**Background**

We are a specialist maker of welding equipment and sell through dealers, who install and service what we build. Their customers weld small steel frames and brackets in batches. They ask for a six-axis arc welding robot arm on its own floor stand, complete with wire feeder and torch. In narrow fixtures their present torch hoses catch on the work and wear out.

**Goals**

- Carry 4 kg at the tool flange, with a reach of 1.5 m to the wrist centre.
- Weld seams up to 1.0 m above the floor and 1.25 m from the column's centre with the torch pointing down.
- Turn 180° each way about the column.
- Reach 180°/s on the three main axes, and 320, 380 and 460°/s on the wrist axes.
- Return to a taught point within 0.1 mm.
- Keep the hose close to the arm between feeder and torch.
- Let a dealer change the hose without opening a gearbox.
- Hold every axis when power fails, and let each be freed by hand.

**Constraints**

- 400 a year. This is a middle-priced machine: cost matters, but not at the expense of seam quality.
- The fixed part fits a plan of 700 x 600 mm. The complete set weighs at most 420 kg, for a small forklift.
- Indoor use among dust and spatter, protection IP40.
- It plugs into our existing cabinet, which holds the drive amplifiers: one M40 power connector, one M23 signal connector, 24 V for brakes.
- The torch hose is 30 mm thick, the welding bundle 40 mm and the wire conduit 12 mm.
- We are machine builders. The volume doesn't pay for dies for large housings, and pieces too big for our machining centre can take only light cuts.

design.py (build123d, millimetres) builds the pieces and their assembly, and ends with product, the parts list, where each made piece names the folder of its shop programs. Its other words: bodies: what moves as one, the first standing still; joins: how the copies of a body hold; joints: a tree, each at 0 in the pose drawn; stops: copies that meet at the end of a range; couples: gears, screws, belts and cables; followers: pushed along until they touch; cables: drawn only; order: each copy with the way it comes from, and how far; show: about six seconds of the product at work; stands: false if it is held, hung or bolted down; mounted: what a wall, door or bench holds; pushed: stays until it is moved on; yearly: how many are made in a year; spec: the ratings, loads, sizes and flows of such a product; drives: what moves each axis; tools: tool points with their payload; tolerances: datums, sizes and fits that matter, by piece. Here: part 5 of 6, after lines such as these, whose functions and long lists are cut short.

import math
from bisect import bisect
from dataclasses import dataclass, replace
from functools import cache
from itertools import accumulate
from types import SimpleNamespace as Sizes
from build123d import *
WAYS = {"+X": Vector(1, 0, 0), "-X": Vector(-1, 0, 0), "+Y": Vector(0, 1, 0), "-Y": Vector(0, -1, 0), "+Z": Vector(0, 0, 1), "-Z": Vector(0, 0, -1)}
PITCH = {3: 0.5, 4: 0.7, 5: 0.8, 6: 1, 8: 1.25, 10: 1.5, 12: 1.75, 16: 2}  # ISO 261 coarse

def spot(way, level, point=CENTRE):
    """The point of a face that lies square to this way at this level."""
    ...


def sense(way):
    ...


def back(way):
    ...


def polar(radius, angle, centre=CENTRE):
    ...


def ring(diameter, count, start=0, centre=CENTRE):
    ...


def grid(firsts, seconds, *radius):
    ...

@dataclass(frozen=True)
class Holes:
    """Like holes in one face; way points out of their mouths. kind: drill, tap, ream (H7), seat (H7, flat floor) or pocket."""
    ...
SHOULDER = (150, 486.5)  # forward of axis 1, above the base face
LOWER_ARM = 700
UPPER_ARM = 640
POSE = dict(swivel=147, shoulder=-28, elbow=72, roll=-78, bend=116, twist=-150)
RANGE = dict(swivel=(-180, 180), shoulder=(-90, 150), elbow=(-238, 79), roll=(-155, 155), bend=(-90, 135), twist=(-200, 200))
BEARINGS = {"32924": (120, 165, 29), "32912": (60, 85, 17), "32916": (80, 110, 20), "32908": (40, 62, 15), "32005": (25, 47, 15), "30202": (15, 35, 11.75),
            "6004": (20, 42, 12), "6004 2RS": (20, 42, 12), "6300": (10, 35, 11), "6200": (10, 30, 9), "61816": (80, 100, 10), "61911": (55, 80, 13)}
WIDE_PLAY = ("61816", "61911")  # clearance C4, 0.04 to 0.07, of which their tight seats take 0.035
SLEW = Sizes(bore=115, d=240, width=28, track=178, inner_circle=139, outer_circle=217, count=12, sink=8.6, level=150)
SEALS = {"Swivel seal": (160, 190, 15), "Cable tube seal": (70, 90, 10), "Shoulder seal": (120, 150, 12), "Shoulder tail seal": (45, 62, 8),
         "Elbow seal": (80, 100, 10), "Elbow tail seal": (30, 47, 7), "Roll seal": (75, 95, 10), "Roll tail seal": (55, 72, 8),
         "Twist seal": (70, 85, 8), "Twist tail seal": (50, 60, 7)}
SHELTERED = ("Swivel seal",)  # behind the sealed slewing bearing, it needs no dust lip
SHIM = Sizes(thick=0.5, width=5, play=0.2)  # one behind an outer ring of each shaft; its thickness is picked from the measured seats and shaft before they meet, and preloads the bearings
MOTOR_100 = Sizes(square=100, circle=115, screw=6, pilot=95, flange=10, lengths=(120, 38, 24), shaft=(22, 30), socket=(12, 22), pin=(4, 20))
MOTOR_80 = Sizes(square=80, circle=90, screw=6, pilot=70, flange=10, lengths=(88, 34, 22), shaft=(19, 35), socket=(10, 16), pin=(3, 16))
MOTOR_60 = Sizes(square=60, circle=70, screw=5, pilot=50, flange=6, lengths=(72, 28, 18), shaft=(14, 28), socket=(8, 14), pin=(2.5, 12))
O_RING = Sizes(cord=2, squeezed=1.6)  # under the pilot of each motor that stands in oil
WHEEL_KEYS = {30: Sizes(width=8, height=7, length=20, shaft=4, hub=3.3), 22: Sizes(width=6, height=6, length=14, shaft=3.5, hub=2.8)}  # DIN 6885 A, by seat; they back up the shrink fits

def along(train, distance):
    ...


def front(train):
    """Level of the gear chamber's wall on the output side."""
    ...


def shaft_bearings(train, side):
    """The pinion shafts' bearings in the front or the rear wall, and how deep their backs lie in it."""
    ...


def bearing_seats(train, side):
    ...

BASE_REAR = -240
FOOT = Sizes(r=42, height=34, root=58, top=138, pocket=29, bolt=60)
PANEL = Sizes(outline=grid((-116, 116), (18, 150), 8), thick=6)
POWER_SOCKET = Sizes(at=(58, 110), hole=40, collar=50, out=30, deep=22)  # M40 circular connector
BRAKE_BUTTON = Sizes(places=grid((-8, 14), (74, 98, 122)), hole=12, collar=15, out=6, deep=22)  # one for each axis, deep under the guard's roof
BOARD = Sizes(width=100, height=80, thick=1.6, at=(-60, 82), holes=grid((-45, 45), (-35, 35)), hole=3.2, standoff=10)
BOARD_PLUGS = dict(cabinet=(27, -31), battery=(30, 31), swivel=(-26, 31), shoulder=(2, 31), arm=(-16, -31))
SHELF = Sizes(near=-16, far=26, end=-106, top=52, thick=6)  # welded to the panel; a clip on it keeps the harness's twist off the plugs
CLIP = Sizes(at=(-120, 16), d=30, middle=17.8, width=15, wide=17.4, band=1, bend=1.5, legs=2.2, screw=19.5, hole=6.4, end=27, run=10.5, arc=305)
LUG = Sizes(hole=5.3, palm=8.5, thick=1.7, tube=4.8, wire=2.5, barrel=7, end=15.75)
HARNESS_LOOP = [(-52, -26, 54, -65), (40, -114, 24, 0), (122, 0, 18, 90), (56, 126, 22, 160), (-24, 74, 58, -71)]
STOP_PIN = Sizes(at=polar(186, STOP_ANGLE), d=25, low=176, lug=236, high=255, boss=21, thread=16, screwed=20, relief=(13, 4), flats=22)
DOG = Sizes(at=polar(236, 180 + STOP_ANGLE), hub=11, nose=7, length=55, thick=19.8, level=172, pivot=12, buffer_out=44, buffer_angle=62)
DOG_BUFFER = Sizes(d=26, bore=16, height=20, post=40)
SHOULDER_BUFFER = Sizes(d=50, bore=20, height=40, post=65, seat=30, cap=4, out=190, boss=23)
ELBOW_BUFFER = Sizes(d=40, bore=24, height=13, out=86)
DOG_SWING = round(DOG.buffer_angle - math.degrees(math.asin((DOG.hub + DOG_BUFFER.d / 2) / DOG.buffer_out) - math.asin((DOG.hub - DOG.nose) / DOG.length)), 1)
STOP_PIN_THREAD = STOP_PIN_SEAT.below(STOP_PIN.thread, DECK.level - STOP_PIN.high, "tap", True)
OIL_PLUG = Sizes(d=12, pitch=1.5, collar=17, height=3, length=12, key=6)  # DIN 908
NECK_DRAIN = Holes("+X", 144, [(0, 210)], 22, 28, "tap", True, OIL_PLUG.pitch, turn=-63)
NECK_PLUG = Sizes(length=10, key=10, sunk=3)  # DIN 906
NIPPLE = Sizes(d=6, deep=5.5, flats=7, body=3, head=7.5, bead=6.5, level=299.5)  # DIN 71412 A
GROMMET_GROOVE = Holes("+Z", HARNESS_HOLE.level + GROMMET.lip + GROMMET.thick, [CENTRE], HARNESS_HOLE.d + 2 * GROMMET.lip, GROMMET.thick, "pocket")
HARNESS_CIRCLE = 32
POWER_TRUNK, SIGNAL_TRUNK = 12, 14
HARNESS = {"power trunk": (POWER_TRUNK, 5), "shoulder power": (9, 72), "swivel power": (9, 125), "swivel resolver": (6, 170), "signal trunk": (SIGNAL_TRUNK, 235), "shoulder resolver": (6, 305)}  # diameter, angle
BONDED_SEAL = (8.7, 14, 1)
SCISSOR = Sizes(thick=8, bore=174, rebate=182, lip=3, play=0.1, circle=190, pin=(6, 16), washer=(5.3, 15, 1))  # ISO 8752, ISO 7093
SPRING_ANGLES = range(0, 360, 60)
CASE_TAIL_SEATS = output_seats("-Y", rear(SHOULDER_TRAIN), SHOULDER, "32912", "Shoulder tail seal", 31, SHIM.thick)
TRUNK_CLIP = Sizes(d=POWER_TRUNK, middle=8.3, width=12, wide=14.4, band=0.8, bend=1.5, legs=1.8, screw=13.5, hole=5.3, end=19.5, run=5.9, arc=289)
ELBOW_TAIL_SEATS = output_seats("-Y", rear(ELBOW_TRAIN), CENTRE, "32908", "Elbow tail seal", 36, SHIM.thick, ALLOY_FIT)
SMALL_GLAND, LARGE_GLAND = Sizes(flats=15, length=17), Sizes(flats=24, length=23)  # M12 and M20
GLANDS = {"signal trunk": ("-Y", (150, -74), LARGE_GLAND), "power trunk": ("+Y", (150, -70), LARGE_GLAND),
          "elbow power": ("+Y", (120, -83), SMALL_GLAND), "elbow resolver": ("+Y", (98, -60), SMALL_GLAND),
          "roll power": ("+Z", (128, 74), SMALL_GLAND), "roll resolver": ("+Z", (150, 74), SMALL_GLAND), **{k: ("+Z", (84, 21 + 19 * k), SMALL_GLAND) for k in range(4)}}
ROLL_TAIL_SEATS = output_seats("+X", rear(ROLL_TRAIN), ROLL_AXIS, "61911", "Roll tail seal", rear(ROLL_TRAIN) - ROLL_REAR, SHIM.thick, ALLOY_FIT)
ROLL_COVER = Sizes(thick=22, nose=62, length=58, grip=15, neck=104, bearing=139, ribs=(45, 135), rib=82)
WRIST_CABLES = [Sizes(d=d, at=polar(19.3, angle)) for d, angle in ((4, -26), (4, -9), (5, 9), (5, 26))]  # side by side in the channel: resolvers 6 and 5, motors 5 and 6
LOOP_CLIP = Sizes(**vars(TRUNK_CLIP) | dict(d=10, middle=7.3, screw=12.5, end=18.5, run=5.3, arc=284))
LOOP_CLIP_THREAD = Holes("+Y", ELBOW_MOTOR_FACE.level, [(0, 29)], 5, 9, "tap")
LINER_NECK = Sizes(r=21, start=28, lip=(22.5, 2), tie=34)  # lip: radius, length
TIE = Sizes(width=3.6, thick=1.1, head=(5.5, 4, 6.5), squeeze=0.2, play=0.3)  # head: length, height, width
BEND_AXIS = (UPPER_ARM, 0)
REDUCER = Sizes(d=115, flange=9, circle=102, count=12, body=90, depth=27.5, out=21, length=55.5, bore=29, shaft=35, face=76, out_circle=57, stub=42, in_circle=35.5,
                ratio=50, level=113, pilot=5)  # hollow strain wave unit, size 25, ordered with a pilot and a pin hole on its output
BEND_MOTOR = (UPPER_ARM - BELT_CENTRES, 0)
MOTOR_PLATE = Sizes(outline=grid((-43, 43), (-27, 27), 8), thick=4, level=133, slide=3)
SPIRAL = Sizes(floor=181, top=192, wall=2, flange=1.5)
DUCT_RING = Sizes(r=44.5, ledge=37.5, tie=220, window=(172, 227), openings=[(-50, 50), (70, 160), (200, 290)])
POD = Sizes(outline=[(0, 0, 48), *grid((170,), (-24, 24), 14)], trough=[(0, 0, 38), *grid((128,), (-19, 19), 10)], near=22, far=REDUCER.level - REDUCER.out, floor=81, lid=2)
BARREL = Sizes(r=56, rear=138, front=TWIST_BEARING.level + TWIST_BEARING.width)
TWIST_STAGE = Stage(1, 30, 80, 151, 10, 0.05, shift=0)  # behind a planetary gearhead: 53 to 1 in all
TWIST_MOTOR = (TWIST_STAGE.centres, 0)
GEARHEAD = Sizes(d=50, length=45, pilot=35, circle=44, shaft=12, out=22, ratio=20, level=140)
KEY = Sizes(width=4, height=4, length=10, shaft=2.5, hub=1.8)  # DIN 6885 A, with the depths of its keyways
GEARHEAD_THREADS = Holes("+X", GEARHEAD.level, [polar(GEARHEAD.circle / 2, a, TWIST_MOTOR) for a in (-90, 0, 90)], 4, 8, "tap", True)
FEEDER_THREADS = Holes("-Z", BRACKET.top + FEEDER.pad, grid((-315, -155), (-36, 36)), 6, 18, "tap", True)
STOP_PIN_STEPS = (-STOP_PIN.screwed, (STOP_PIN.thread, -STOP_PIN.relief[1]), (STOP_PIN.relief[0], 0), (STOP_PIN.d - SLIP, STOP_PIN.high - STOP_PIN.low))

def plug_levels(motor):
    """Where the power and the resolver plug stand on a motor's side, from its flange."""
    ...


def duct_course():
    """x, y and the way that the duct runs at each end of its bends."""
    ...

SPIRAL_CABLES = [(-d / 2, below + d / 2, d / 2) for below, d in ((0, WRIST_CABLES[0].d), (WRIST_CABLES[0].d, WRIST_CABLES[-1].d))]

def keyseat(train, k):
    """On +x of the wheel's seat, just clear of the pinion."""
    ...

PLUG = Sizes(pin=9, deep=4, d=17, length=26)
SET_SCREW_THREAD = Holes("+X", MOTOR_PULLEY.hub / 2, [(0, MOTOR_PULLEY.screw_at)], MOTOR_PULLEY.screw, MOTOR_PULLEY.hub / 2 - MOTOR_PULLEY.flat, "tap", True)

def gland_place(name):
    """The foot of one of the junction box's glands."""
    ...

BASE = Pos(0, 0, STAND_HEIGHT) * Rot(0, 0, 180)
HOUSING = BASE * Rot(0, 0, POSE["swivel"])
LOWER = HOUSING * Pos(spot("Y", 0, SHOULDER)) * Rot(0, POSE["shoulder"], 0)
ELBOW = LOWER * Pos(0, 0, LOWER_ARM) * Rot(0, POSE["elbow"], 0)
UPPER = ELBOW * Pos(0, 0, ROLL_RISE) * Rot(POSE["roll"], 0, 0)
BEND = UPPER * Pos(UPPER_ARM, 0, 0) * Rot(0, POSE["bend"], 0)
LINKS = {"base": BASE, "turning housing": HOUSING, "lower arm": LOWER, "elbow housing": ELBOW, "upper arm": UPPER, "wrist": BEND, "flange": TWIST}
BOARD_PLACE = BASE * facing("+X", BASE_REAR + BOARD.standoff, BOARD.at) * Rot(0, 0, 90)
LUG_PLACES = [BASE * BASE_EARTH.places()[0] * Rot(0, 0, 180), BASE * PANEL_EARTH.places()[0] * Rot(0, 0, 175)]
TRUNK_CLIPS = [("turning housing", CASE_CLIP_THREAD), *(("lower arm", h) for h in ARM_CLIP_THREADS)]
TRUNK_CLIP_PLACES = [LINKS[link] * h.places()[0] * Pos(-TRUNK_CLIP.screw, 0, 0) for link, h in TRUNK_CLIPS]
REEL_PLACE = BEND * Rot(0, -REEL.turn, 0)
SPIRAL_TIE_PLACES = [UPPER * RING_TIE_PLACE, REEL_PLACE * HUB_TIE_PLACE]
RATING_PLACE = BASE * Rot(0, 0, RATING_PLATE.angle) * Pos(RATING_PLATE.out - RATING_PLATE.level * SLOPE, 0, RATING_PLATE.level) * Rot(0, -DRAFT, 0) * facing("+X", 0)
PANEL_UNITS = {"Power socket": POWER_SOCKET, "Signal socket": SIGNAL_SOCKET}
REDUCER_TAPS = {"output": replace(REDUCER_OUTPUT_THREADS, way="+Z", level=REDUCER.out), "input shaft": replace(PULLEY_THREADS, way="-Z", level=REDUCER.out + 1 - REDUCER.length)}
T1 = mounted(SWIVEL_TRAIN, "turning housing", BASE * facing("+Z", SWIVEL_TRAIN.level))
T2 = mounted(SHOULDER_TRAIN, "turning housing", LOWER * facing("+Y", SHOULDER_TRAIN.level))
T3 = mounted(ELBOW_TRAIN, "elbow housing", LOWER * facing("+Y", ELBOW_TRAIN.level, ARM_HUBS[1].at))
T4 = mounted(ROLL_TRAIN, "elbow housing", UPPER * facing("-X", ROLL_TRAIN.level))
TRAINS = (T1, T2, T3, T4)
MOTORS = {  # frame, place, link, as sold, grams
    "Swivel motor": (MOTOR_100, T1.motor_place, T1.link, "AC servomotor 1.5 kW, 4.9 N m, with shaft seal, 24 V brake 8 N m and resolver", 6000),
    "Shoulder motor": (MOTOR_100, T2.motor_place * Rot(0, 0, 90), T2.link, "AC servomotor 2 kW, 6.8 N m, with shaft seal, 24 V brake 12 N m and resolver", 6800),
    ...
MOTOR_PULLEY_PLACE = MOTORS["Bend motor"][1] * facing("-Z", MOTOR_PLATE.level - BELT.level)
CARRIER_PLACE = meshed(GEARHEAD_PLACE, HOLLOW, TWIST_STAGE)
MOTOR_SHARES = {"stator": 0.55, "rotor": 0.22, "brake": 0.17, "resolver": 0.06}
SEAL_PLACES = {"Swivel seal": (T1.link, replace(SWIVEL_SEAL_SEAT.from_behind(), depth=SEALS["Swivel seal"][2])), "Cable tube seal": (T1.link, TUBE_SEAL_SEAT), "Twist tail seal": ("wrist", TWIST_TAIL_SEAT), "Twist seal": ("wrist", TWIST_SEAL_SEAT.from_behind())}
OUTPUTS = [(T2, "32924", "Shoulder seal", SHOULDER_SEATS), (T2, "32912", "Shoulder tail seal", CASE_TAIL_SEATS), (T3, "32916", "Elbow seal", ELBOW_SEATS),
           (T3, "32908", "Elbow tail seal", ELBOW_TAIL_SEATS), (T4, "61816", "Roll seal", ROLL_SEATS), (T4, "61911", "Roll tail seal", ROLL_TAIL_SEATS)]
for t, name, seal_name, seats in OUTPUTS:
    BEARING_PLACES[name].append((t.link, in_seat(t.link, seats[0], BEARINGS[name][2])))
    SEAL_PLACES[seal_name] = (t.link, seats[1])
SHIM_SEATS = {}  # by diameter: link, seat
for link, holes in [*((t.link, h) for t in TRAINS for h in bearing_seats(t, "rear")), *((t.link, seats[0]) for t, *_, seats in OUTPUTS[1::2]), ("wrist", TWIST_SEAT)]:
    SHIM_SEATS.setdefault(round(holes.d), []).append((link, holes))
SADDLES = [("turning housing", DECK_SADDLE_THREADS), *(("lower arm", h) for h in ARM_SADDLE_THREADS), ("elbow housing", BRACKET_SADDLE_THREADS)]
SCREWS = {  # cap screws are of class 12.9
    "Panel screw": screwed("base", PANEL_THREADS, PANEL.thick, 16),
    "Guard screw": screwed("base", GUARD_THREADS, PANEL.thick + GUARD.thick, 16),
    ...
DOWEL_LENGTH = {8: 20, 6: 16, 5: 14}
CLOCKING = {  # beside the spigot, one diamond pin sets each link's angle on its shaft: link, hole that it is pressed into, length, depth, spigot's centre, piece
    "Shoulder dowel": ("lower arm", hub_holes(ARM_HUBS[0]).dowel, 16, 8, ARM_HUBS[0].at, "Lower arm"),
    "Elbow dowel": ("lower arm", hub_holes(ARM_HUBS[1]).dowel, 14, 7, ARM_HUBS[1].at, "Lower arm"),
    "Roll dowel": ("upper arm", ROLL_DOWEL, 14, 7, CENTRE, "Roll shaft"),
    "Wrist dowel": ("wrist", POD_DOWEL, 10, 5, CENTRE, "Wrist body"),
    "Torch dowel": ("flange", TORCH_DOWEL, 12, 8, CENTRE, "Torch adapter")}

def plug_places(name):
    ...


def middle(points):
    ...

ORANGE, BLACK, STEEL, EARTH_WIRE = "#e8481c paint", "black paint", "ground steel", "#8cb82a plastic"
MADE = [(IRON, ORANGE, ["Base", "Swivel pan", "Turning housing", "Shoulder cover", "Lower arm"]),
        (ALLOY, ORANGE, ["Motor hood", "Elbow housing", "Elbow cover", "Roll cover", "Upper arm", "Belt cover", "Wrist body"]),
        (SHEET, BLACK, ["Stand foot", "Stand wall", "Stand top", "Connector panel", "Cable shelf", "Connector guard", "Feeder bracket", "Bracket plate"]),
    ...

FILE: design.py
def bought(name, material, finish, grams, threads=()):
    return {"bought": name, "material": material, "finish": finish, "grams": round(grams, 1), **({"threads": list(threads)} if threads else {})}


def thread(male, d, start, end, pitch=None):
    return {"male": male, "d": d, "pitch": pitch or PITCH[d], "from": [0, 0, start], "to": [0, 0, end]}


def tapped(h):
    return [{"male": False, "d": h.d, "pitch": h.pitch, "from": list(spot(h.way, h.level, p)), "to": list(spot(h.way, h.floor, p))} for p in h.points]


def ring_grams(bore, d, width, density):
    return math.pi / 4 * (d * d - bore * bore) * width * density / 1000


REDUCER_NAME = "strain wave reducer, hollow unit 25, 50 to 1, 39 N m, bore 29, output with pilot and pin hole"
CLIP_NAME = "P-clip 30 mm, band 15 wide, rubber-lined steel, M6"
TRUNK_CLIP_NAME = "P-clip 12 mm, band 12 wide, rubber-lined steel, M5"
LOOP_CLIP_NAME = "P-clip 10 mm, band 12 wide, rubber-lined steel, M5"
TORCH_NAME = "robot MIG torch, 22 degree neck, with insulated mount"
pieces = {name: {"folder": name.lower().replace(" ", "_"), "material": material, "finish": finish} for material, finish, names in MADE for name in names}
pieces["Stop pin"]["threads"] = [thread(True, STOP_PIN.thread, STOP_PIN_STEPS[1][1], -STOP_PIN.screwed)]
pieces["Swivel pan"]["threads"] = tapped(STOP_PIN_THREAD)
pieces |= {name: {"bought": f"{s.form} M{s.d}x{s.length}"} for name, s in SCREWS.items()}
pieces |= {f"{name} {which}": bought(m[3], "steel", "bright steel" if which == "rotor" else BLACK, m[4] * share) for name, m in MOTORS.items() for which, share in MOTOR_SHARES.items()}
pieces |= {f"Bearing {name} {which} ring": bought("{} bearing {} P5{}, {} x {} x {}".format("single row taper roller" if name[0] == "3" else "deep groove ball", name, " C4" * (name in WIDE_PLAY), *size), "bearing steel 100Cr6", STEEL, ring_grams(*size, density))
           for name, size in BEARINGS.items() for which, density in zip(("outer", "inner"), (2, 3.4) if name[0] == "3" else (2.7, 2.7))}
pieces |= {name: bought("rotary shaft seal {} x {} x {}, type {}, FKM".format(*size, "A" if name in SHELTERED else "AS with dust lip"), "rubber FKM", "black rubber", ring_grams(*size, 2))
           for name, size in SEALS.items()}
pieces |= {name: bought(f"slotted spring pin ISO 8752 {d} x {length}, heavy duty, {shear} kN", "spring steel", "oiled spring steel", ring_grams(0.6 * d, d, length, 7.4))
           for name, (d, length), shear in (("Main cross pin", MOTOR_100.pin, 11.24), ("Elbow cross pin", MOTOR_80.pin, 6.32), ("Roll cross pin", MOTOR_60.pin, 4.38), ("Scissor pin", SCISSOR.pin, 26.04))}
for (name, s), sold, grams in zip((PANEL_UNITS | {"Brake release button": BRAKE_BUTTON}).items(),
                                  ("circular connector M40, 26 poles, 630 V 25 A", "circular connector M23, 12 poles, 160 V 7 A", "momentary push button 12 mm, changeover contact, 24 V 3 A"), (260, 70, 12)):
    pieces[name] = bought(sold, "brass", "nickel", grams, [thread(True, s.hole, 0, -s.deep, 1)])
    pieces[name + " nut"] = bought(f"panel nut M{s.hole} x 1", "brass", "nickel", s.hole / 2, [thread(False, s.hole, 0, 4, 1)])
pieces |= {
    "Base bolt": {"bought": f"ISO4017 M16x{FOOT.bolt}", "finish": "zinc steel"}, "Base washer": {"bought": "ISO7089 M16"}, "Saddle screw": {"bought": "ISO4762 M5x25"}, "Bundle clamp nut": {"bought": "ISO7040 M6"},
    **{name: {"bought": f"ISO2338 {d}x{DOWEL_LENGTH[d]}"} for name, d in (("Large dowel", 8), ("Small dowel", 6), ("Flange dowel", 5))},
    **{name: bought(f"hardened and ground dowel pin with diamond head {d} x {length}, shank p6, head f7", "steel", STEEL, ring_grams(0, d, length, 6.2))
       for name, d, length in [*((f"{size} diamond pin", d, DOWEL_LENGTH[d]) for size, d in (("Large", 8), ("Small", 6))), *((name, hole.d, length) for name, (_, hole, length, *_) in CLOCKING.items())]},
    "Standoff": bought("male-female hexagon standoff M3 x 10 + 6, 5.5 across flats, brass", "brass", "brass", 2.2, [thread(True, 3, -0.75, -6), thread(False, 3, BOARD.standoff, 4)]),
    "Battery": bought("lithium primary battery pack 3.6 V 2.4 Ah, with protection diode and fuse, in a holder", "ABS", "grey plastic", 30),
    "Dog pivot": bought("shoulder screw 12 x 20, M10, ISO 7379, 12.9", "alloy steel 12.9", "blackened steel", 40, [thread(True, 10, 0, -16)]),
    **{name: bought(f"polyurethane buffer {b.d} x {b.bore} x {b.height}, 90 Shore A", "rubber", finish, ring_grams(b.bore, b.d, b.height, 1.2))
       for name, b, finish in (("Dog buffer", DOG_BUFFER, "black rubber"), ("Shoulder buffer", SHOULDER_BUFFER, "#d8401c rubber"), ("Elbow buffer", ELBOW_BUFFER, "black rubber"))},
    **{name: bought(f"hardened dowel pin {b.bore} m6 x {b.post} with air flat, steel, ISO 8734", "hardened steel, 60 HRC", STEEL, ring_grams(0, b.bore, b.post, 7.7))
       for name, b in (("Long post", DOG_BUFFER), ("Shoulder post", SHOULDER_BUFFER))},
    **{f"Shim {d}": bought(f"shim ring {d - 2 * SHIM.width} x {d} x {SHIM.thick}, steel", "steel", "bright steel", ring_grams(d - 2 * SHIM.width, d, SHIM.thick, 7.85)) for d in SHIM_SEATS},
    **{f"{t.name} motor O-ring": {"bought": f"ORING {t.motor.pilot - 2 * O_RING.cord}x{O_RING.cord}"} for t in TRAINS},
    "Sealing washer": bought("bonded seal M8, {} x {} x {}, nitrile, 400 bar".format(*BONDED_SEAL), "zinc steel", "zinc steel", 0.6),
    "Oil plug": bought("magnetic screw plug DIN908 M12x1.5 with sealing ring", "mild steel S235", "zinc steel", 12, [thread(True, OIL_PLUG.d, 0, -OIL_PLUG.length, OIL_PLUG.pitch)]),
    "Neck plug": bought("hexagon socket screw plug DIN906 M22x1.5, with thread sealant", "mild steel S235", "blackened steel", 25, [thread(True, NECK_DRAIN.d, 0, -NECK_PLUG.length, NECK_DRAIN.pitch)]),
    **{f"Slewing bearing {which} ring": bought("bolted crossed roller bearing 115 x 240 x 28, static 135 kN, sealed, through holes", "bearing steel", STEEL, grams) for which, grams in (("outer", 3900), ("inner", 2900))},
    **{f"Twist bearing {which} ring": bought("crossed roller bearing 60 x 90 x 13, split outer ring, 24.3 kN", "bearing steel", STEEL, grams) for which, grams in (("outer", 173), ("inner", 127))},
    "Bend reducer housing": bought(REDUCER_NAME, "alloy steel", "grey steel", 1428),
    "Bend reducer output": bought(REDUCER_NAME, "bearing steel", "bright steel", 420, tapped(REDUCER_TAPS["output"])),
    "Bend reducer input shaft": bought(REDUCER_NAME, "alloy steel", "bright steel", 200, tapped(REDUCER_TAPS["input shaft"])),
    "Gearhead housing": bought(MOTORS["Twist motor"][3], "steel", "grey steel", 380, tapped(replace(GEARHEAD_THREADS, way="+Z", level=0, points=ring(GEARHEAD.circle, 4)))),
    "Gearhead carrier": bought(MOTORS["Twist motor"][3], "steel", "bright steel", 180),
    "Motor pulley": bought("timing pulley HTD 5M, 24 teeth, 9 mm belt, bore 11", "steel", "bright steel", 120, tapped(SET_SCREW_THREAD)),
    "Pulley set screw": {"bought": f"ISO4026 M{SET_SCREW_THREAD.d}x{SET_SCREW_THREAD.depth:g}"},
    **{name: bought(f"parallel key DIN6885 A {k.width} x {k.height} x {k.length}, steel C45", "steel C45", "bright steel", k.width * k.height * k.length * 0.0072)
       for name, k in zip(("Pinion key", "Main key", "Elbow key"), (KEY, *WHEEL_KEYS.values()))},
    "Timing belt": bought("timing belt HTD 5M, 9 wide, endless, 560 long, 112 teeth", "rubber", "black rubber", 17) | {"flexible": True},
    "Motor plug": bought("keyed circular plug M17, 630 V 20 A", "brass", "nickel", 25, [thread(True, PLUG.pin, 0, -PLUG.deep, 0.5)]),
    "Wrist plug": bought("keyed angled plug, 400 V 6 A", "brass", "nickel", 5, [thread(True, PLUG.pin, 0, -PLUG.deep, 0.5)]),
    "Clip band": bought(CLIP_NAME, "zinc steel", "zinc steel", 16.6), "Clip liner": bought(CLIP_NAME, "rubber", "black rubber", 4.1), "Clip nut": {"bought": "ISO4032 M6"},
    "Trunk clip band": bought(TRUNK_CLIP_NAME, "zinc steel", "zinc steel", 5.9), "Trunk clip liner": bought(TRUNK_CLIP_NAME, "rubber", "black rubber", 1.3), "Trunk clip screw": {"bought": "ISO4762 M5x10"},
    "Loop clip band": bought(LOOP_CLIP_NAME, "zinc steel", "zinc steel", 5.3), "Loop clip liner": bought(LOOP_CLIP_NAME, "rubber", "black rubber", 1.1), "Reel nut": {"bought": "ISO4032 M3"},
    **{name: bought(f"cable tie {TIE.width} wide, nylon, heat stabilised, 180 N, cut off", "pa66", "black plastic", grams) | {"flexible": True} for name, grams in (("Liner tie", 0.8), ("Spiral tie", 0.3))},
    "Scissor washer": bought("large washer ISO7093 M5, 15 x 1, zinc steel", "zinc steel", "zinc steel", 1.2),
    "Grease nipple": bought("grease nipple M6, DIN 71412 A, straight", "zinc steel", "zinc steel", 3.1, [thread(True, NIPPLE.d, 0, -NIPPLE.deep)]),
    "Grease ring": bought("Nilos ring 32005 XAV, sheet steel grease retainer, 25 x 46", "zinc steel", "zinc steel", 3.9),
    "Earth lug": bought("bare ring terminal 4 mm2, M5", "copper, tinned", "tin", 1.5), "Earth washer": {"bought": "ISO7089 M5"},
    "Cap plug": bought("hole plug 30 mm, flat head 35, panel 0.8 to 3.2", "pa66", "black plastic", 2.7),
    "Junction box": bought("terminal box 125 x 80 x 57 with 52 plug-in terminals, 630 V 16 A, screening wall, 8 glands M12 and 2 M20", "aluminium", "grey paint", 800),
    "Wire feeder": bought("robot wire feeder, four rolls, 42 V 150 W, insulated case", "PA6-GF30", "black plastic", 6000, tapped(FEEDER_THREADS)),
    "Bundle plug": bought("central plug of a welding bundle, 500 A, with gas, water and control pins", "PA6-GF30", "black plastic", 400),
    "Conduit plug": bought("quick coupling plug for a wire conduit", "brass", "brass", 70),
    "Torch mount": bought(TORCH_NAME, "aluminium", "black plastic", 520), "Torch neck": bought(TORCH_NAME, "brass", "chrome", 380), "Torch nozzle": bought(TORCH_NAME, "copper", "chrome", 100),
}
for name, (frame, *_) in MOTORS.items():
    for which, z in zip(("brake", "resolver"), plug_levels(frame)):
        pieces[f"{name} {which}"]["threads"] = tapped(Holes("+Y", frame.square / 2, [(0, z)], PLUG.pin, PLUG.deep, "tap", fine=0.5))


def one(*names):
    return [f"{name}-1" for name in names]


def some(name, *numbers):
    return [f"{name}-{k}" for k in numbers or range(1, len(SCREWS[name].places) + 1)]


def pins(size, *numbers):
    return some(f"{size} dowel", *numbers) + some(f"{size} diamond pin", *numbers)


def at(frame, *point):
    return [round(v, 4) for v in (frame * Pos(*point)).position]


def toward(frame, way):
    return [round(v, 6) for v in (frame * Pos(WAYS.get(way, way))).position - frame.position]


bodies = {
    "base": one("Stand foot"),
    "turning housing": one("Turning housing", "Swivel pan", "Stop pin", "Motor hood", "Shoulder cover", "Slewing bearing outer ring", "Harness grommet", "Neck plug", "Grease nipple") + pins("Large", 1, 2)
    + some("Shoulder post", 1, 2) + some("Shoulder buffer", 1, 2) + some("Oil plug", 1, 2, 3, 4) + some("Motor plug", 1, 2, 3, 4) + some("Plug collar", 1, 2),
    "lower arm": one("Lower arm", "Shoulder gear", "Elbow gear", "Shoulder cap", "Elbow cap", "Cap plug", "Stop block", "Lower window plug", "Upper window plug", "Shoulder trunk collar", "Elbow trunk collar") + some("Shoulder bush", 1, 2) + some("Elbow bush", 1, 2),
    "elbow housing": one("Elbow housing", "Elbow cover", "Roll cover", "Harness bracket", "Junction box", "Bracket plate", "Feeder bracket", "Feeder insulator", "Wire feeder") + some("Bundle clamp", 1, 2)
    + some("Bundle clamp nut", 1, 2) + one("Elbow buffer", "Loop clip band", "Loop clip liner") + pins("Small", 1, 2) + some("Oil plug", 5, 6) + some("Motor plug", 5, 6, 7, 8),
    "upper arm": one("Upper arm", "Roll shaft", "Roll gear", "Belt cover", "Motor plate", "Timing belt", "Bend reducer housing", "Hose liner", "Window eyelet", "Cable duct") + some("Wrist plug", 1, 2)
    + one("Liner tie", "Spiral tie", "Drum collar"),
    "wrist": one("Wrist body", "Bend reducer output", "Wrist sleeve", "Wrist lid", "Bearing retainer", "Gearhead housing", "Twist bearing outer ring") + some("Wrist plug", 3, 4)
    + one("Cable reel", "Reel nut") + some("Spiral tie", 2),
    "flange": one("Tool flange", "Twist ring gear", "Twist bearing inner ring", "Flange dowel", "Torch adapter", "Torch mount", "Torch neck", "Torch nozzle"),
    "stop dog": one("Stop dog"),
    "bend input": one("Bend reducer input shaft", "Reducer pulley"), "bend rotor": one("Bend motor rotor", "Motor pulley", "Pulley set screw"),
    "twist pinion": one("Gearhead carrier", "Pinion key", "Twist pinion"), "twist rotor": one("Twist motor rotor"),
}
AXES = dict(swivel="+Z", shoulder="+Y", elbow="+Y", roll="+X", bend="+Y", twist="+X")
joints = [{"name": name, "type": "hinge", "on": on, "moves": moves, "at": at(LINKS[moves], 0, 0, 0), "axis": toward(LINKS[moves], way), "range": [end - POSE[name] for end in RANGE[name]]}
          for (name, way), on, moves in zip(AXES.items(), LINKS, list(LINKS)[1:])]
for joint, point in zip(joints, [(0, 0, SLEW.level + SLEW.width / 2), (0, front(T2), 0), (0, front(T3), 0), (ROLL_COVER.bearing, 0, 0), (0, POD.far, 0), (BARREL.front, 0, 0)]):
    joint["at"] = at(LINKS[joint["moves"]], *point)  # in the axis's main bearing
couples = []
joins = [[a, b, "weld"] for a, b in [("Stand wall-1", "Stand wall-2"), ("Feeder bracket-1", "Bracket plate-1"), ("Cable shelf-1", "Connector panel-1"),
                                     *grid(some("Stand wall", 1, 2), one("Stand foot", "Stand top"))]]  # MAG fillet welds
POSTS = some("Long post", 1, 2) + some("Shoulder post", 1, 2)
joins += [[a, b, "glue"] for a, b in [one("Rating plate", "Base"), *zip(some("Dog buffer", 1, 2) + some("Shoulder buffer", 1, 2), POSTS), one("Elbow buffer", "Elbow cover"),
                                      one("Hose liner", "Roll shaft"), one("Window eyelet", "Roll shaft"),
                                      *grid(some("Shoulder bush", 1, 2), one("Shoulder gear")), *grid(some("Elbow bush", 1, 2), one("Elbow gear"))]]
joins += [["Cap plug-1", "Elbow cap-1", "snap"], ["Cable reel-1", "Wrist sleeve-1", "clamp"]]
joins += [[a, b, "tie"] for a, b in [one("Liner tie", "Hose liner"), *zip(some("Spiral tie", 1, 2), one("Cable duct", "Cable reel"))]]
SCISSOR_PINS, SCISSOR_SPRINGS = (some(name, *range(1, len(SPRING_ANGLES) + 1)) for name in ("Scissor pin", "Scissor spring"))
pressed = [one("Cable tube", "Swivel gear"), one("Roll gear", "Roll shaft"), one("Wrist sleeve", "Wrist body"), one("Twist pinion", "Gearhead carrier"), *grid(SCISSOR_PINS, one("Scissor ring")),
           one("Flange dowel", "Tool flange"), one("Swivel seal", "Swivel pan"), one("Cable tube seal", "Turning housing"), one("Twist seal", "Bearing retainer"), one("Twist tail seal", "Wrist body"),
           *zip(pins("Large", 1, 2, 3), one("Swivel pan", "Turning housing", "Base") * 2), *grid(pins("Small", 1, 2), one("Elbow housing")), *zip(POSTS, one("Base", "Base", "Shoulder cover", "Shoulder cover")),
           one("Harness grommet", "Turning housing"), *(one(name, c[-1]) for name, c in CLOCKING.items()),
           *grid(one("Lower window plug", "Upper window plug"), one("Lower arm")), *grid(some("Plug collar", 1, 2), one("Motor hood")), one("Drum collar", "Upper arm"),
           ("Shoulder trunk collar-1", "Shoulder bush-2"), ("Elbow trunk collar-1", "Elbow bush-2")]


def geared(name, link, way, point, drive, ratio, between, **more):
    """A shaft that turns on a link and follows another joint."""
    joints.append({"name": name, "type": "hinge", "on": link, "moves": name, "at": at(LINKS[link], *point), "axis": toward(LINKS[link], way)})
    couples.append({"follows": name, "drive": drive, **({"ratio": ratio} if ratio else {}), "between": between, **more})


def rings(name, k=1):
    return [f"Bearing {name} {which} ring-{k}" for which in ("outer", "inner")]


CASTINGS = {"swivel": one("Swivel pan", "Turning housing"), "shoulder": one("Shoulder cover", "Turning housing"), "elbow": one("Elbow cover", "Elbow housing"), "roll": one("Roll cover", "Elbow housing")}
fitted = dict.fromkeys(BEARINGS, 0)
for axis, t, copy, sign in (("swivel", T1, 1, 1), ("shoulder", T2, 2, -1), ("elbow", T3, 1, 1), ("roll", T4, 1, -1)):  # on axes 1 and 3 the train walks round its output gear
    drive, wheel, t.rings, t.clusters, t.o_ring = axis, f"{axis.capitalize()} gear-1", ([], []), [], some(f"{t.name} motor O-ring", copy)
    bodies[t.link] += t.o_ring
    t.pin, t.key = some(f"{t.name} cross pin", copy), some(f"{t.name} key", copy) * bool(keyseat(t, 0))
    for k, stage in enumerate(t.stages):
        pace = "motor" if k == len(t.seats) else ("slow", "fast")[k]
        name, pinion = f"{axis} rotor" if pace == "motor" else f"{axis} {pace} shaft", f"{t.name} {pace} pinion-{copy}"
        geared(name, t.link, AXES[axis], spot(t.way, along(t, t.motor_at) if pace == "motor" else t.level, t.centres[k + 1]), drive, (-1 if k else sign) * stage.wheel / stage.pinion, [pinion, wheel])
        drive, wheel = name, f"{axis.capitalize()} motor rotor-1" if pace == "motor" else f"{t.name} {pace} gear-{copy}"
        bodies[name] = [pinion, wheel] + t.key * (pace == "slow") + t.pin * (pace == "motor")
        t.clusters.append([pinion, wheel])
        pressed += [(wheel, pinion)] + [(*t.pin, wheel)] * (pace == "motor")
        for side, casting in enumerate(CASTINGS[axis] * (pace != "motor")):
            bearing, _ = shaft_bearings(t, ("front", "rear")[side])[k]
            fitted[bearing] += 1
            outer, inner = rings(bearing, fitted[bearing])
            t.rings[side].append([outer, inner])
            bodies[t.link].append(outer)
            bodies[name].append(inner)
            pressed.append((inner, pinion))
bodies["swivel slow shaft"] += one("Grease ring")

for k, (t, name, seal_name, _) in enumerate(OUTPUTS):
    axis, link, shaft = [("shoulder", "lower arm", "Shoulder gear-1"), ("elbow", "lower arm", "Elbow gear-1"), ("roll", "upper arm", "Roll shaft-1")][k // 2]
    outer, inner = rings(name)
    bodies[t.link].append(outer)
    bodies[link].append(inner)
    pressed += [(f"{seal_name}-1", CASTINGS[axis][k % 2]), (inner, shaft)] + [(outer, CASTINGS[axis][k % 2])] * (t is not T2)
geared("bend input", "upper arm", "+Y", spot("Y", REDUCER.level, BEND_AXIS), "bend", -REDUCER.ratio, one("Bend reducer input shaft", "Bend reducer output"), unit=True)
geared("bend rotor", "upper arm", "+Y", spot("Y", MOTOR_PLATE.level, BEND_MOTOR), "bend input", None, one("Motor pulley", "Reducer pulley"), belt="Timing belt-1")
geared("twist pinion", "wrist", "+X", spot("X", GEARHEAD.level, TWIST_MOTOR), "twist", -TWIST_STAGE.wheel / TWIST_STAGE.pinion, one("Twist pinion", "Twist ring gear"))
geared("twist rotor", "wrist", "+X", spot("X", GEARHEAD.level - GEARHEAD.length, TWIST_MOTOR), "twist pinion", GEARHEAD.ratio, one("Twist motor rotor", "Gearhead carrier"), unit=True)
joints.append({"name": "stop dog", "type": "hinge", "on": "base", "moves": "stop dog", "at": at(BASE, *DOG.at, DOG.level), "axis": [0, 0, 1], "range": [-DOG_SWING, DOG_SWING]})
# Wheels, pinions, cable tube, wrist sleeve and the outer rings in aluminium are shrunk, not pressed; seals, spring pins and round dowels are sold oversize and drawn at their nominal size
joins += [[a, b, "press"] for a, b in pressed]
for name, s in SCREWS.items():
    bodies[s.link] += some(name)
for name, (link, *_) in (SEAL_PLACES | CLOCKING).items():
    bodies[link] += one(name)
for d, places in SHIM_SEATS.items():
    for k, (link, _) in enumerate(places, 1):
        bodies[link] += some(f"Shim {d}", k)
for name, m in MOTORS.items():
    bodies[m[2]] += one(f"{name} stator", f"{name} brake", f"{name} resolver")
for k, (link, *_) in enumerate(SADDLES, 1):
    bodies[link] += some("Cable saddle", 2 * k - 1, 2 * k) + some("Saddle screw", 2 * k - 1, 2 * k)
for k, (link, _) in enumerate(TRUNK_CLIPS, 1):
    bodies[link] += [f"Trunk clip {which}-{k}" for which in ("band", "liner", "screw")]


def put(copies, frame=None, way="+Z", travel=120):
    return {"put": one(copies) if isinstance(copies, str) else copies, **({"from": toward(frame, way), "travel": travel} if frame else {})}


def drive_in(name):
    return put(some(name), SCREWS[name].places[0], "+Z", SCREWS[name].length + 12)


def aside(name, steps, frame, way, travel=150):
    """A group that is built on the bench and then put in."""
    return [{"group": name, "steps": steps}, put(["@" + name], frame, way, travel)]


def whole_motor(name):
    return one(*(f"{name} {which}" for which in MOTOR_SHARES))


def gear_shaft(t, k):
    """On the bench its wheel is shrunk on, and the bearings are pressed on by their inner rings."""
    frame, (pinion, wheel) = LINKS[t.link], t.clusters[k]
    key = [put(t.key, t.shafts[1], "+X", 20)] if t.key and not k else []
    ends = [put(side[k], frame, way, 30) for side, way in zip(t.rings, (back(t.way), t.way))]
    return {"group": pinion.lower() + " set", "steps": [put([pinion]), *key, put([wheel], frame, t.way, 70), *[put("Grease ring", frame, t.way, 30)] * (t is T1 and not k), *ends]}


def gear_train(t, way, *output):
    """Its shafts are brought into mesh from the side, and go in as one; output: the steps that build its output shaft, if that goes in with them."""
    name = t.clusters[0][0].lower()
    shafts = [{"group": name + " output", "steps": list(output)}] * bool(output) + [gear_shaft(t, k) for k in range(len(t.bearings))]
    centres = [spot(t.way, 0, c) for c in t.centres[0 if output else 1:]]
    steps = [shafts[0], put(["@" + shafts[0]["group"]])]
    for shaft, wheel, centre in zip(shafts[1:], centres, centres[1:]):
        steps += [shaft, put(["@" + shaft["group"]], LINKS[t.link], tuple((centre - wheel).normalized()), 60)]
    return aside(name + " train", steps, LINKS[t.link], way)


def shim(link, holes):
    return put(some(f"Shim {round(holes.d)}", 1 + SHIM_SEATS[round(holes.d)].index((link, holes))), LINKS[link], holes.way)


def shaft_shims(t):
    return [shim(t.link, holes) for holes in bearing_seats(t, "rear")]


def fit_motor(t, name):
    frame = LINKS[t.link]
    steps = [put(whole_motor(name)), put(t.clusters[-1][:1], frame, back(t.way), 40), put(t.pin, t.shafts[-1], "+X", 30)]
    return [put(t.o_ring, frame, t.way, 30), *aside(name.lower(), steps, frame, t.way, 80), drive_in(name + " screw")]


def plug_in(name, kind, first):
    return put(some(kind, first, first + 1), plug_places(name)[0], "+Z", 30 if kind == "Motor plug" else 6)


def saddle(k):
    link, holes = SADDLES[k - 1]
    return [*(put(some("Cable saddle", jaw), LINKS[link], holes.way if k > 1 else "-Y", 50) for jaw in (2 * k - 1, 2 * k)), put(some("Saddle screw", 2 * k - 1, 2 * k), LINKS[link], holes.way, 35)]


def trunk_clip(k):
    place = TRUNK_CLIP_PLACES[k - 1]
    return [put(some("Trunk clip band", k) + some("Trunk clip liner", k), place, "+Z", 60), put(some("Trunk clip screw", k), place, "+Z", 60)]


def earth(k, screw):
    return [*(put(some(name, k), LUG_PLACES[k - 1], "+Z", 30) for name in ("Earth lug", "Earth washer")), drive_in(screw)]


def swivel_gear_screws(numbers):
    return [put(some(name, *numbers), BASE) for name in ("Sealing washer", "Swivel gear screw")]


UNDER_WHEEL = (9, 10)  # these screws of the swivel gear lie under the slow wheel: they are laid in before it, and tightened on the base, with the pan turned back 45 degrees
BUTTONS = range(1, len(BRAKE_BUTTON.places) + 1)
panel_steps = [put("Connector panel"), put("Cable shelf", BASE, "+X", 30), put(some("Brake release button", *BUTTONS), BASE, "-X", 40), put(some("Brake release button nut", *BUTTONS), BASE, "+X", 40),
               put(one(*PANEL_UNITS), BASE, "-X", 40), put(one(*(f"{name} nut" for name in PANEL_UNITS)), BASE, "+X", 40),
               *earth(2, "Panel earth screw"), put(some("Standoff", 1, 2, 3, 4), BASE, "+X", 20),
               put("Measurement board", BASE, "+X", 30), drive_in("Board screw"), put("Battery", BASE, "-Z", 30), drive_in("Battery screw"), put(one("Clip band", "Clip liner"), BASE, "+Z", 30),
               put("Clip nut", BASE, "-Y", 30), drive_in("Clip screw")]
swivel_gear_steps = [put("Swivel gear"), put("Cable tube", BASE), put(SCISSOR_SPRINGS, BASE, "+Z", 20), *aside("scissor ring", [put("Scissor ring"), put(SCISSOR_PINS, BASE, "-Z", 20)], BASE, "+Z"),
                     put(some("Scissor washer", 1, 2, 3), BASE, "+Z", 20), drive_in("Scissor screw"), *swivel_gear_screws(UNDER_WHEEL)]
pan_steps = [  # the gear's hub enters the seal on its lead-in, and the lip is looked at from below before the slewing bearing hides it
    put("Swivel pan"), put("Swivel seal", HOUSING, "-Z"), *gear_train(T1, "+Z", *swivel_gear_steps),
    put(one("Slewing bearing outer ring", "Slewing bearing inner ring"), HOUSING, "-Z", 40), drive_in("Slewing ring screw"),
    put("Stop pin", HOUSING, "-Z", 40), put("Oil plug", HOUSING, "-Z", 30), put("Neck plug", HOUSING * NECK_DRAIN.places()[0], "+Z", 30)]
elbow_steps = [  # housing and covers are warmed to 100 C, so that the outer rings slide in; the cups of axis 3 go in by themselves, and its box is closed cold
    put("Elbow housing"), put("Elbow tail seal", ELBOW, "-Y"), shim(T3.link, ELBOW_TAIL_SEATS[0]), put("Bearing 32908 outer ring", ELBOW, "-Y"), *shaft_shims(T3),
    *gear_train(T3, "-Y", put("Elbow gear"), put("Bearing 32908 inner ring", ELBOW, "+Y", 50), put("Bearing 32916 inner ring", ELBOW, "-Y", 60)), put(pins("Small", 1), ELBOW, "-Y", 30),
    *aside("elbow cover", [put("Elbow cover"), put("Elbow seal", ELBOW, "+Y"), put("Bearing 32916 outer ring", ELBOW, "+Y")], ELBOW, "-Y"),
    drive_in("Elbow cover screw"), put(["Elbow buffer-1", "Oil plug-5"], ELBOW, "-Y", 30),
    put("Roll tail seal", ELBOW, "+X"), shim(T4.link, ROLL_TAIL_SEATS[0]), *shaft_shims(T4),
    *gear_train(T4, "+X", put("Roll shaft"), put("Roll gear", ELBOW, "-X"), put(rings("61816"), ELBOW, "+X", 140), put(rings("61911"), ELBOW, "-X", 50), put("Roll dowel", ELBOW, "+X", 20),
                put("Hose liner", ELBOW, "-X", 240)), put(pins("Small", 2), ELBOW, "+X", 30),
    *aside("roll cover", [put("Roll cover"), put("Roll seal", ELBOW, "-X")], ELBOW, "+X", 180), drive_in("Roll cover screw"), put(["Oil plug-6"], ELBOW, "+X", 30),
    put("Drum collar", ELBOW, "+X", 100), put("Window eyelet", UPPER, "+Y", 20),
    *fit_motor(T3, "Elbow motor"), *fit_motor(T4, "Roll motor"), put("Junction box", ELBOW, "+Y"), drive_in("Junction box screw"), plug_in("Elbow motor", "Motor plug", 5), plug_in("Roll motor", "Motor plug", 7),
    *aside("harness bracket", [put("Harness bracket"), *saddle(4)], ELBOW, "-Y", 60), drive_in("Harness bracket screw")]
flange_steps = [put("Tool flange"), put("Flange dowel", BEND, "+X", 20), *aside("retainer", [put("Bearing retainer"), put("Twist seal", BEND, "+X", 20)], BEND, "-X", 50),
                put(one("Twist bearing outer ring", "Twist bearing inner ring"), BEND, "-X", 30), put("Shim 90", BEND, "-X", 30), put("Twist ring gear", BEND, "-X", 30), drive_in("Ring gear screw")]
twist_drive_steps = [put(whole_motor("Twist motor") + one("Gearhead housing", "Gearhead carrier")), put("Pinion key", CARRIER_PLACE, "+X", 25), put("Twist pinion", BEND, "+X", 30), plug_in("Twist motor", "Wrist plug", 3)]
bend_drive_steps = [put("Motor plate"), put(whole_motor("Bend motor"), UPPER, "-Y", 50), drive_in("Bend motor screw"), put("Motor pulley", UPPER, "+Y", 40),
                    put("Pulley set screw", MOTOR_PULLEY_PLACE, "+X", 15), plug_in("Bend motor", "Wrist plug", 1)]
reel_steps = [put("Cable reel"), put("Reel nut", REEL_PLACE, "-Z", 10), drive_in("Reel screw"), put(some("Spiral tie", 2)) | {"in_place": "tied"}]
upper_arm_steps = [
    put("Upper arm"), put(one("Bend reducer housing", "Bend reducer output", "Bend reducer input shaft"), UPPER, "-Y", 70), drive_in("Reducer screw"),
    put("Reducer pulley", UPPER, "+Y", 30), drive_in("Pulley screw"), *aside("bend drive", bend_drive_steps, UPPER, "+Y"), drive_in("Motor plate screw"), put("Timing belt") | {"in_place": "wound"},
    *aside("wrist body", [put("Wrist body"), put("Wrist sleeve", BEND, "+Y", 30), put("Wrist dowel", BEND, "+Y", 20), put("Twist tail seal", BEND, "+X", 60)], BEND, "-Y"), drive_in("Wrist screw"),
    {"group": "twist drive", "steps": twist_drive_steps}, {"put": ["@twist drive"], "path": [toward(BEND, (-28, 0, 0)), toward(BEND, (0, -90, 0))]},
    *aside("hollow flange", flange_steps, BEND, "+X", 60), drive_in("Retainer screw"), drive_in("Gearhead screw"), put("Wrist lid", BEND, "-Y", 90), drive_in("Wrist lid screw"),
    put("Cable duct", UPPER, "+Y", 50), drive_in("Duct screw"), put("Spiral tie") | {"in_place": "tied"}, *aside("cable reel", reel_steps, UPPER, "+Y", 40),
    put("Belt cover", UPPER, "+Y", 70), drive_in("Belt cover screw")]
# Covers and the deck are laid on anaerobic flange sealant, screws go in with thread lock, shims are stuck in with grease, the harness is
# threaded before the panel and the caps go on, seals pass spigots on a fitting sleeve, the mouth of the liner's channel is filled with soft sealing compound round its cables, and trains 1 to 4 are filled with oil and the wrist's gears with grease
order = [
    put("Stand foot"), put(["Stand wall-1"], BASE), put(["Stand wall-2"], BASE, "+Y", 300), put("Stand top", BASE), put(some("Guide sleeve", 1, 2), BASE, "+Z", 20),
    *aside("base", [put("Base"), *earth(1, "Base earth screw")], BASE, "+Z"), put(some("Base washer", 1, 2, 3), BASE), put(some("Base bolt", 1, 2, 3), BASE), put("Rating plate", RATING_PLACE, "+Z", 20),
    put("Stop dog", BASE), put("Dog pivot", BASE), put(POSTS[:2], BASE), put(some("Dog buffer", 1, 2), BASE), put(pins("Large", 3), BASE),
    *aside("swivel pan", pan_steps, BASE, "+Z"), *swivel_gear_screws([k for k in range(1, SLEW.count + 1) if k not in UNDER_WHEEL]), put(pins("Large", 1), BASE, "+Z", 30),
    *aside("turning housing", [put("Turning housing"), put("Cable tube seal", BASE, "-Z", 30), *shaft_shims(T1)], BASE, "+Z"),
    drive_in("Deck screw"), put(["Oil plug-2", "Grease nipple-1"], BASE, "+Z", 30), *saddle(1),
    *fit_motor(T1, "Swivel motor"), put("Motor hood", BASE, "+Z", 320), drive_in("Hood screw"), put(some("Plug collar", 1, 2), HOUSING, "+Y", 30), plug_in("Swivel motor", "Motor plug", 1),
    put("Shoulder tail seal", HOUSING, "-Y"), shim(T2.link, CASE_TAIL_SEATS[0]), *shaft_shims(T2),
    *gear_train(T2, "-Y", put("Shoulder gear"), put(rings("32912"), HOUSING, "+Y", 50), put(rings("32924"), HOUSING, "-Y", 70)), put(pins("Large", 2), HOUSING, "-Y", 30),
    *aside("shoulder cover", [put("Shoulder cover"), put("Shoulder seal", HOUSING, "+Y"), put(POSTS[2:], HOUSING, "-Y", 50)], HOUSING, "-Y"), drive_in("Shoulder cover screw"),
    put(some("Shoulder buffer", 1, 2) + some("Oil plug", 3, 4), HOUSING, "-Y", 50),
    *fit_motor(T2, "Shoulder motor"), plug_in("Shoulder motor", "Motor plug", 3),
    *aside("lower arm", [put("Lower arm"), put(one("Shoulder dowel", "Elbow dowel"), LOWER, "+Y", 30), put("Stop block", LOWER, "+Y", 30), drive_in("Elbow stop screw"), *saddle(2), *saddle(3)], LOWER, "-Y"),
    drive_in("Shoulder hub screw"),
    *aside("elbow", elbow_steps, LOWER, "+Y"), drive_in("Elbow hub screw"),
    *aside("upper arm and wrist", upper_arm_steps, UPPER, "+X"), drive_in("Upper arm screw"),  # the wrist's cables come with the arm, and are drawn back through the liner
    put("Liner tie") | {"in_place": "tied"}, put(one("Loop clip band", "Loop clip liner"), ELBOW, "+Y", 25), drive_in("Loop clip screw"),
    put(one("Shoulder bush", "Elbow bush"), LOWER, "-Y", 150), put(["Shoulder bush-2", "Elbow bush-2"], LOWER, "+Y", 90),
    *aside("connector panel", panel_steps, BASE, "-X"), drive_in("Panel screw"), put("Connector guard", BASE, "-X"), drive_in("Guard screw"),
    {"put": one("Harness grommet"), "path": [toward(HOUSING, (0, 0, 10)), toward(HOUSING, (0, 120, 0))]}, put(one("Shoulder trunk collar", "Elbow trunk collar"), LOWER, "+Y", 40),
    *trunk_clip(1), *trunk_clip(2), *trunk_clip(3), put(one("Lower window plug", "Upper window plug"), LOWER, "-Y", 20),
    put(one("Shoulder cap", "Elbow cap"), LOWER, "-Y", 30), drive_in("Shoulder cap screw"), drive_in("Elbow cap screw"), put("Cap plug", LOWER, "-Y", 20),
    *aside("feeder bracket", [put("Feeder bracket"), put("Bracket plate", ELBOW, "+X", 20)], ELBOW, "-X"), drive_in("Feeder bracket screw"),
    put("Feeder insulator", ELBOW), put("Wire feeder", ELBOW), drive_in("Feeder screw"), put(["Bundle clamp-1"], ELBOW), put(["Bundle clamp-2"], ELBOW), drive_in("Bundle clamp screw"),
    put(some("Bundle clamp nut", 1, 2), ELBOW, "-Z", 30), *aside("torch adapter", [put("Torch adapter"), put("Torch dowel", BEND, "+X", 20)], BEND, "+X", 30), drive_in("Adapter screw"),
    put(one("Torch mount", "Torch neck", "Torch nozzle"), BEND, "+X", 50), drive_in("Torch screw"),
    put(one("Bundle plug", "Conduit plug"), BASE),
]


def on(link, *points, frame=None):
    """Points of a cable on a link: (x, y, z), or (x, y, z, way) where a bore or clamp guides it."""
    frame = frame or LINKS[link]
    return [(link, Vector(at(frame, *p[:3])), Vector(toward(frame, p[3])) if p[3:] else None) for p in points]


def cable(d, *runs, finish="black rubber"):
    stations, through = [station for run in runs for station in run], []
    for k, (link, point, way) in enumerate(stations):
        if way is None:
            before, after = point - stations[k - 1][1], stations[k + 1][1] - point
            way = before.normalized() * after.length + after.normalized() * before.length
        through.append([link, list(point), [round(v, 5) for v in way.normalized()]])
    return {"d": d, "finish": finish, "through": through}


def into(name, k):
    """The end of a cable in a motor's power plug (0) or resolver plug (1)."""
    return on(MOTORS[name][2], (0, 0, PLUG.length, "-Z"), frame=plug_places(name)[k])


def from_socket(s, y=0, z=0):
    return on("base", (BASE_REAR - PANEL.thick + s.deep, s.at[0] + y, s.at[1] + z, "+X"))


def from_board(name):
    return on("base", (*BOARD_PLUGS[name], BOARD.thick, "+Z"), frame=BOARD_PLACE)


def to_lug(k):
    return on("base", (LUG.end, 0, LUG.wire, "-X"), frame=LUG_PLACES[k])


def backward(run):
    return [(link, point, way and -way) for link, point, way in run[::-1]]


def up_the_tube(name):
    """Through its place in the harness clip, round the drum, and up through axis 1."""
    d, angle = HARNESS[name]
    x, y = polar(HARNESS_CIRCLE / 2, angle)
    left, above = polar((CLIP.d - d) / 2, angle + POSE["swivel"] - 90 - HARNESS_LOOP[-1][3])
    course = [(CLIP.at[0] + s * CLIP.width / 2, CLIP.at[1], SHELF.top + CLIP.middle, 0) for s in (-1, 1)] + HARNESS_LOOP
    lying = on("base", *((*polar(left, way + 90, (a, b)), z + above, (*polar(1, way), rise)) for (a, b, z, way), rise in zip(course, (0, 0, -0.2, -0.1, 0, 0.1, 0.6))))
    return lying + on("base", (x, y, SLEW.level, "+Z"), frame=HOUSING) + on("turning housing", (x, y, GROMMET_GROOVE.level - 1, "+Z"))


def through_clip(k):
    """Upward through one of the power trunk's clips."""
    link, h = TRUNK_CLIPS[k - 1]
    (x, z), y = h.points[0], h.level + sense(h.way) * TRUNK_CLIP.middle
    return on(link, *((x - TRUNK_CLIP.screw, y, z + side * TRUNK_CLIP.wide / 2, "+Z") for side in (-1, 1)))


def from_gland(name):
    return on("elbow housing", (0, 0, GLANDS[name][2].length, "+Z"), frame=ELBOW * gland_place(name))


def button_lead(y, z):
    """Three cores from a release button into the loom behind the power socket."""
    pole = [(v - m) / 3 for v, m in zip((y, z), middle(BRAKE_BUTTON.places))]
    start = from_socket(Sizes(deep=BRAKE_BUTTON.deep, at=(y, z)))
    turn = middle([(y, z), (POWER_SOCKET.at[0] - pole[0], POWER_SOCKET.at[1] + pole[1])])
    return start + on("base", (-184 - y, *turn)) + backward(from_socket(POWER_SOCKET, -pole[0], pole[1]))


# The wrist's cables lie two by two in the loop clip and in the loop, whose lay turns them a little at each point.
LOOP_PACK = Sizes(places=[(3.5, 145), (3.5, 215), (3, 57), (3, 303)], spread=1.15, lay=4, bends=(16, 20))  # places: radius, angle; bends: at the gland, and up to the clip
ROLL_LOOP = [(-53, 20, 39, 180), (-84, 27, 53, 125), (-83, 27, 87, 50), (-51, 17, 98, 350), (-19, 14, 82, 320), (2, 27, 55, 290), (2, 44, 23, 245), (-21, 60, 1, 205), (-55, 70, 1, 155),
             (-80, 69, 26, 110), (-81, 58, 60, 70), (-61, 43, 86, 35), (-31, 25, 97, 5)]  # x, y, z, and the heading seen along y
SPIRAL_COURSE = Sizes(step=40, radii=[42, 42, 39, 35, 32, 30.5, 31, 33, 35, 36.5, 36, 32])  # from the ring's tie inward
OFF_THE_HUB = [[(-4, 178.5, 10, (-0.5, -0.6, -0.8)), (-5, 150, -0.5, "-Y")], [(-6, 182.5, 9, (-0.5, -0.6, -0.8)), (-5, 150, -6.5, "-Y")]]  # on the reel: the lower cable, the upper one


def quarter(start, way, turn, radius):
    """Middle and end of a right-angled bend of a cable, from one way into another."""
    way, turn = (Vector(WAYS.get(v, v)).normalized() for v in (way, turn))
    return [(*(Vector(start) + radius * (way * sin + turn * (1 - cos))), tuple(way * cos + turn * sin)) for cos, sin in (polar(1, 45), polar(1, 90))]


def to_the_clip(k):
    """From its gland under the lobe of motor 4, and up through the loop clip."""
    (beside, across), (first, second), (x, z) = polar(*LOOP_PACK.places[k]), LOOP_PACK.bends, LOOP_CLIP_THREAD.points[0]
    mouth, leaving = (Vector(x + side * LOOP_CLIP.wide / 2, LOOP_CLIP_THREAD.level + LOOP_CLIP.middle + beside, z + LOOP_CLIP.screw - across) for side in (1, -1))
    out = quarter((gland_place(k) * Pos(0, 0, SMALL_GLAND.length)).position, "+Z", "-X", first)
    foot = Vector(mouth.X + 2 * second, *out[-1][1:3])
    up = Vector(0, mouth.Y - foot.Y, mouth.Z - foot.Z).normalized()
    knee = mouth + second * (WAYS["+X"] - up)
    return from_gland(k) + on("elbow housing", *out, (*foot, "-X"), *quarter(foot, "-X", tuple(up), second), (*knee, tuple(up)), *quarter(knee, tuple(up), "-X", second), (*leaving, "-X"))


def to_the_beam(k):
    """One of the wrist's four cables: from the clip round the loop, under the liner's tie into its channel, and out through the roll shaft's window."""
    (y, z), (radius, angle), loop = WRIST_CABLES[k].at, LOOP_PACK.places[k], []
    for n, (a, b, c, way) in enumerate(ROLL_LOOP):
        beside, across = polar(LOOP_PACK.spread * radius, angle + LOOP_PACK.lay * n)
        loop.append(tuple(spot("Y", b + beside, polar(across, way + 90, (a, c)))))
    return (to_the_clip(k) + on("elbow housing", *loop)
            + on("upper arm", (LINER_NECK.start, y, z, "+X"), (192, y, z, "+X"), (218, 44, z, (0.25, 1, 0)), (270, 88, z, "+X")))


def to_the_wrist(k):
    """Past motor 5 inside the beam, through the duct, from tie to tie round the spiral, and back through the hollow bend reducer."""
    upper = k > 0
    (off, height, _), side = SPIRAL_CABLES[upper], (-1, 1)[upper]
    duct = [(x, y, 2.5 * side, way) for x, y, way in duct_course()]
    level = SPIRAL.floor + height
    spiral = [tuple(spot("Y", level, polar(r, DUCT_RING.tie + SPIRAL_COURSE.step * n, BEND_AXIS))) for n, r in enumerate(SPIRAL_COURSE.radii, 1)]
    return (to_the_beam(k) + on("upper arm", (394, 94, 37 * side, "+X"), (462, 94, 37 * side, "+X"), *duct, *quarter(duct[-1][:3], "+Y", (0.1, 0, -1), level - duct[-1][1]))
            + on("upper arm", (off, height, 0, "+Z"), frame=SPIRAL_TIE_PLACES[0]) + on("upper arm", *spiral) + on("wrist", (off, height, 0, "-Z"), frame=SPIRAL_TIE_PLACES[1])
            + on("wrist", *OFF_THE_HUB[upper], frame=REEL_PLACE) + on("wrist", (UPPER_ARM, POD.far, -2.5 * side, "-Y"), frame=UPPER))


# The torch hose is 940 long, 55 more than the straight wrist needs; the rest stands in a bow beside the beam.
HOSE_BOW = [(x, 0, z, (polar(1, way)[0], 0, polar(1, way)[1])) for x, z, way in ((415, 18, 15), (578, 58, 0), (641, 22, -60), (643, -48, -116))]
# Supply rails, each fused at its source; all but the last come from the controller's cabinet:
#   motors: six three-phase drive units on a 370 V DC bus; peak 18, 20, 9, 4, 3 and 2 A; power socket (25 A a pole)
#   earth: from the power socket to a screw each on base and panel, and in each motor's power cable to its frame
#   brakes: 24 V, 3 A, from the brake contactor, through the rest contact of each axis's own button, to two cores in its motor's power cable;
#     while it is held, a button puts that one brake on the unswitched 24 V release rail (1 A), and the other five stay on;
#     with the cabinet dead, the 24 V battery that comes with the robot feeds this rail through the power socket
#   measurement board: 24 V, 0.2 A, through the signal socket; behind its 0.5 A fuse it makes 5 V and 3.3 V; on the 3.6 V battery
#     it only wakes to count turns, at some 0.1 mA: two years switched off, and it reports a low battery
#   wire feeder: 42 V, 4 A, and the welding current of 400 A: from the welding supply, through the bundle and the torch hose
# Each resolver is excited and read by the measurement board, which reports by RS-485 through the signal socket.
# Axes 1 and 2 have their own cables; axes 3 to 6 share a power trunk and a signal trunk as far as the junction box. All are torsion cables, made for 360 degrees a metre.
# The wrist's four are gripped on both sides of the roll's loop, and motor 6's two on both sides of the bend's spiral; each lies untwisted with its joint at mid-range.
# The stop buttons are on the cabinet and the pendant: they open the motor and brake contactors.
# The clips, the saddles, the ties, the glands and the bundle clamp grip their cables; grommet, bushes, liner, duct and reel guide them; the other points of loops and hanging lines give the shape that they take
cables = [
    cable(9, from_socket(POWER_SOCKET, 12, 5), up_the_tube("swivel power"), on(T1.link, (-22, 52, 356), (-52, 125, 420), (-92, 146, 442)), into("Swivel motor", 0)),
    cable(6, from_board("swivel"), up_the_tube("swivel resolver"), on(T1.link, (-30, 30, 350), (-42, 116, 445), (-88, 142, 473)), into("Swivel motor", 1)),
    cable(9, from_socket(POWER_SOCKET, -12, 5), up_the_tube("shoulder power"), on(T1.link, (0, 52, 356), (-24, 110, 432), (-8, 142, 468)), into("Shoulder motor", 0)),
    cable(6, from_board("shoulder"), up_the_tube("shoulder resolver"), on(T1.link, (2, 4, 320), (-4, 90, 360), (-22, 150, 432), (-6, 175, 468)), into("Shoulder motor", 1)),

    cable(POWER_TRUNK, from_socket(POWER_SOCKET, 0, -13), up_the_tube("power trunk"), through_clip(1), on(T1.link, (42, 46, 466), (108, 64, SHOULDER[1], "+X"), (SHOULDER[0], 20, SHOULDER[1], "-Y")),
          on("lower arm", (0, -143, 0, "-Y"), (8, -184, 42, "+Z")), through_clip(2), on("lower arm", (9, -168, 350)), through_clip(3), on("lower arm", (4, -159, LOWER_ARM - 40, "+Z"), (0, -119, LOWER_ARM, "+Y")),
          on("elbow housing", (0, 12, 0, "+Y"), (12, 110, -5), (84, 184, -36)), backward(from_gland("power trunk"))),
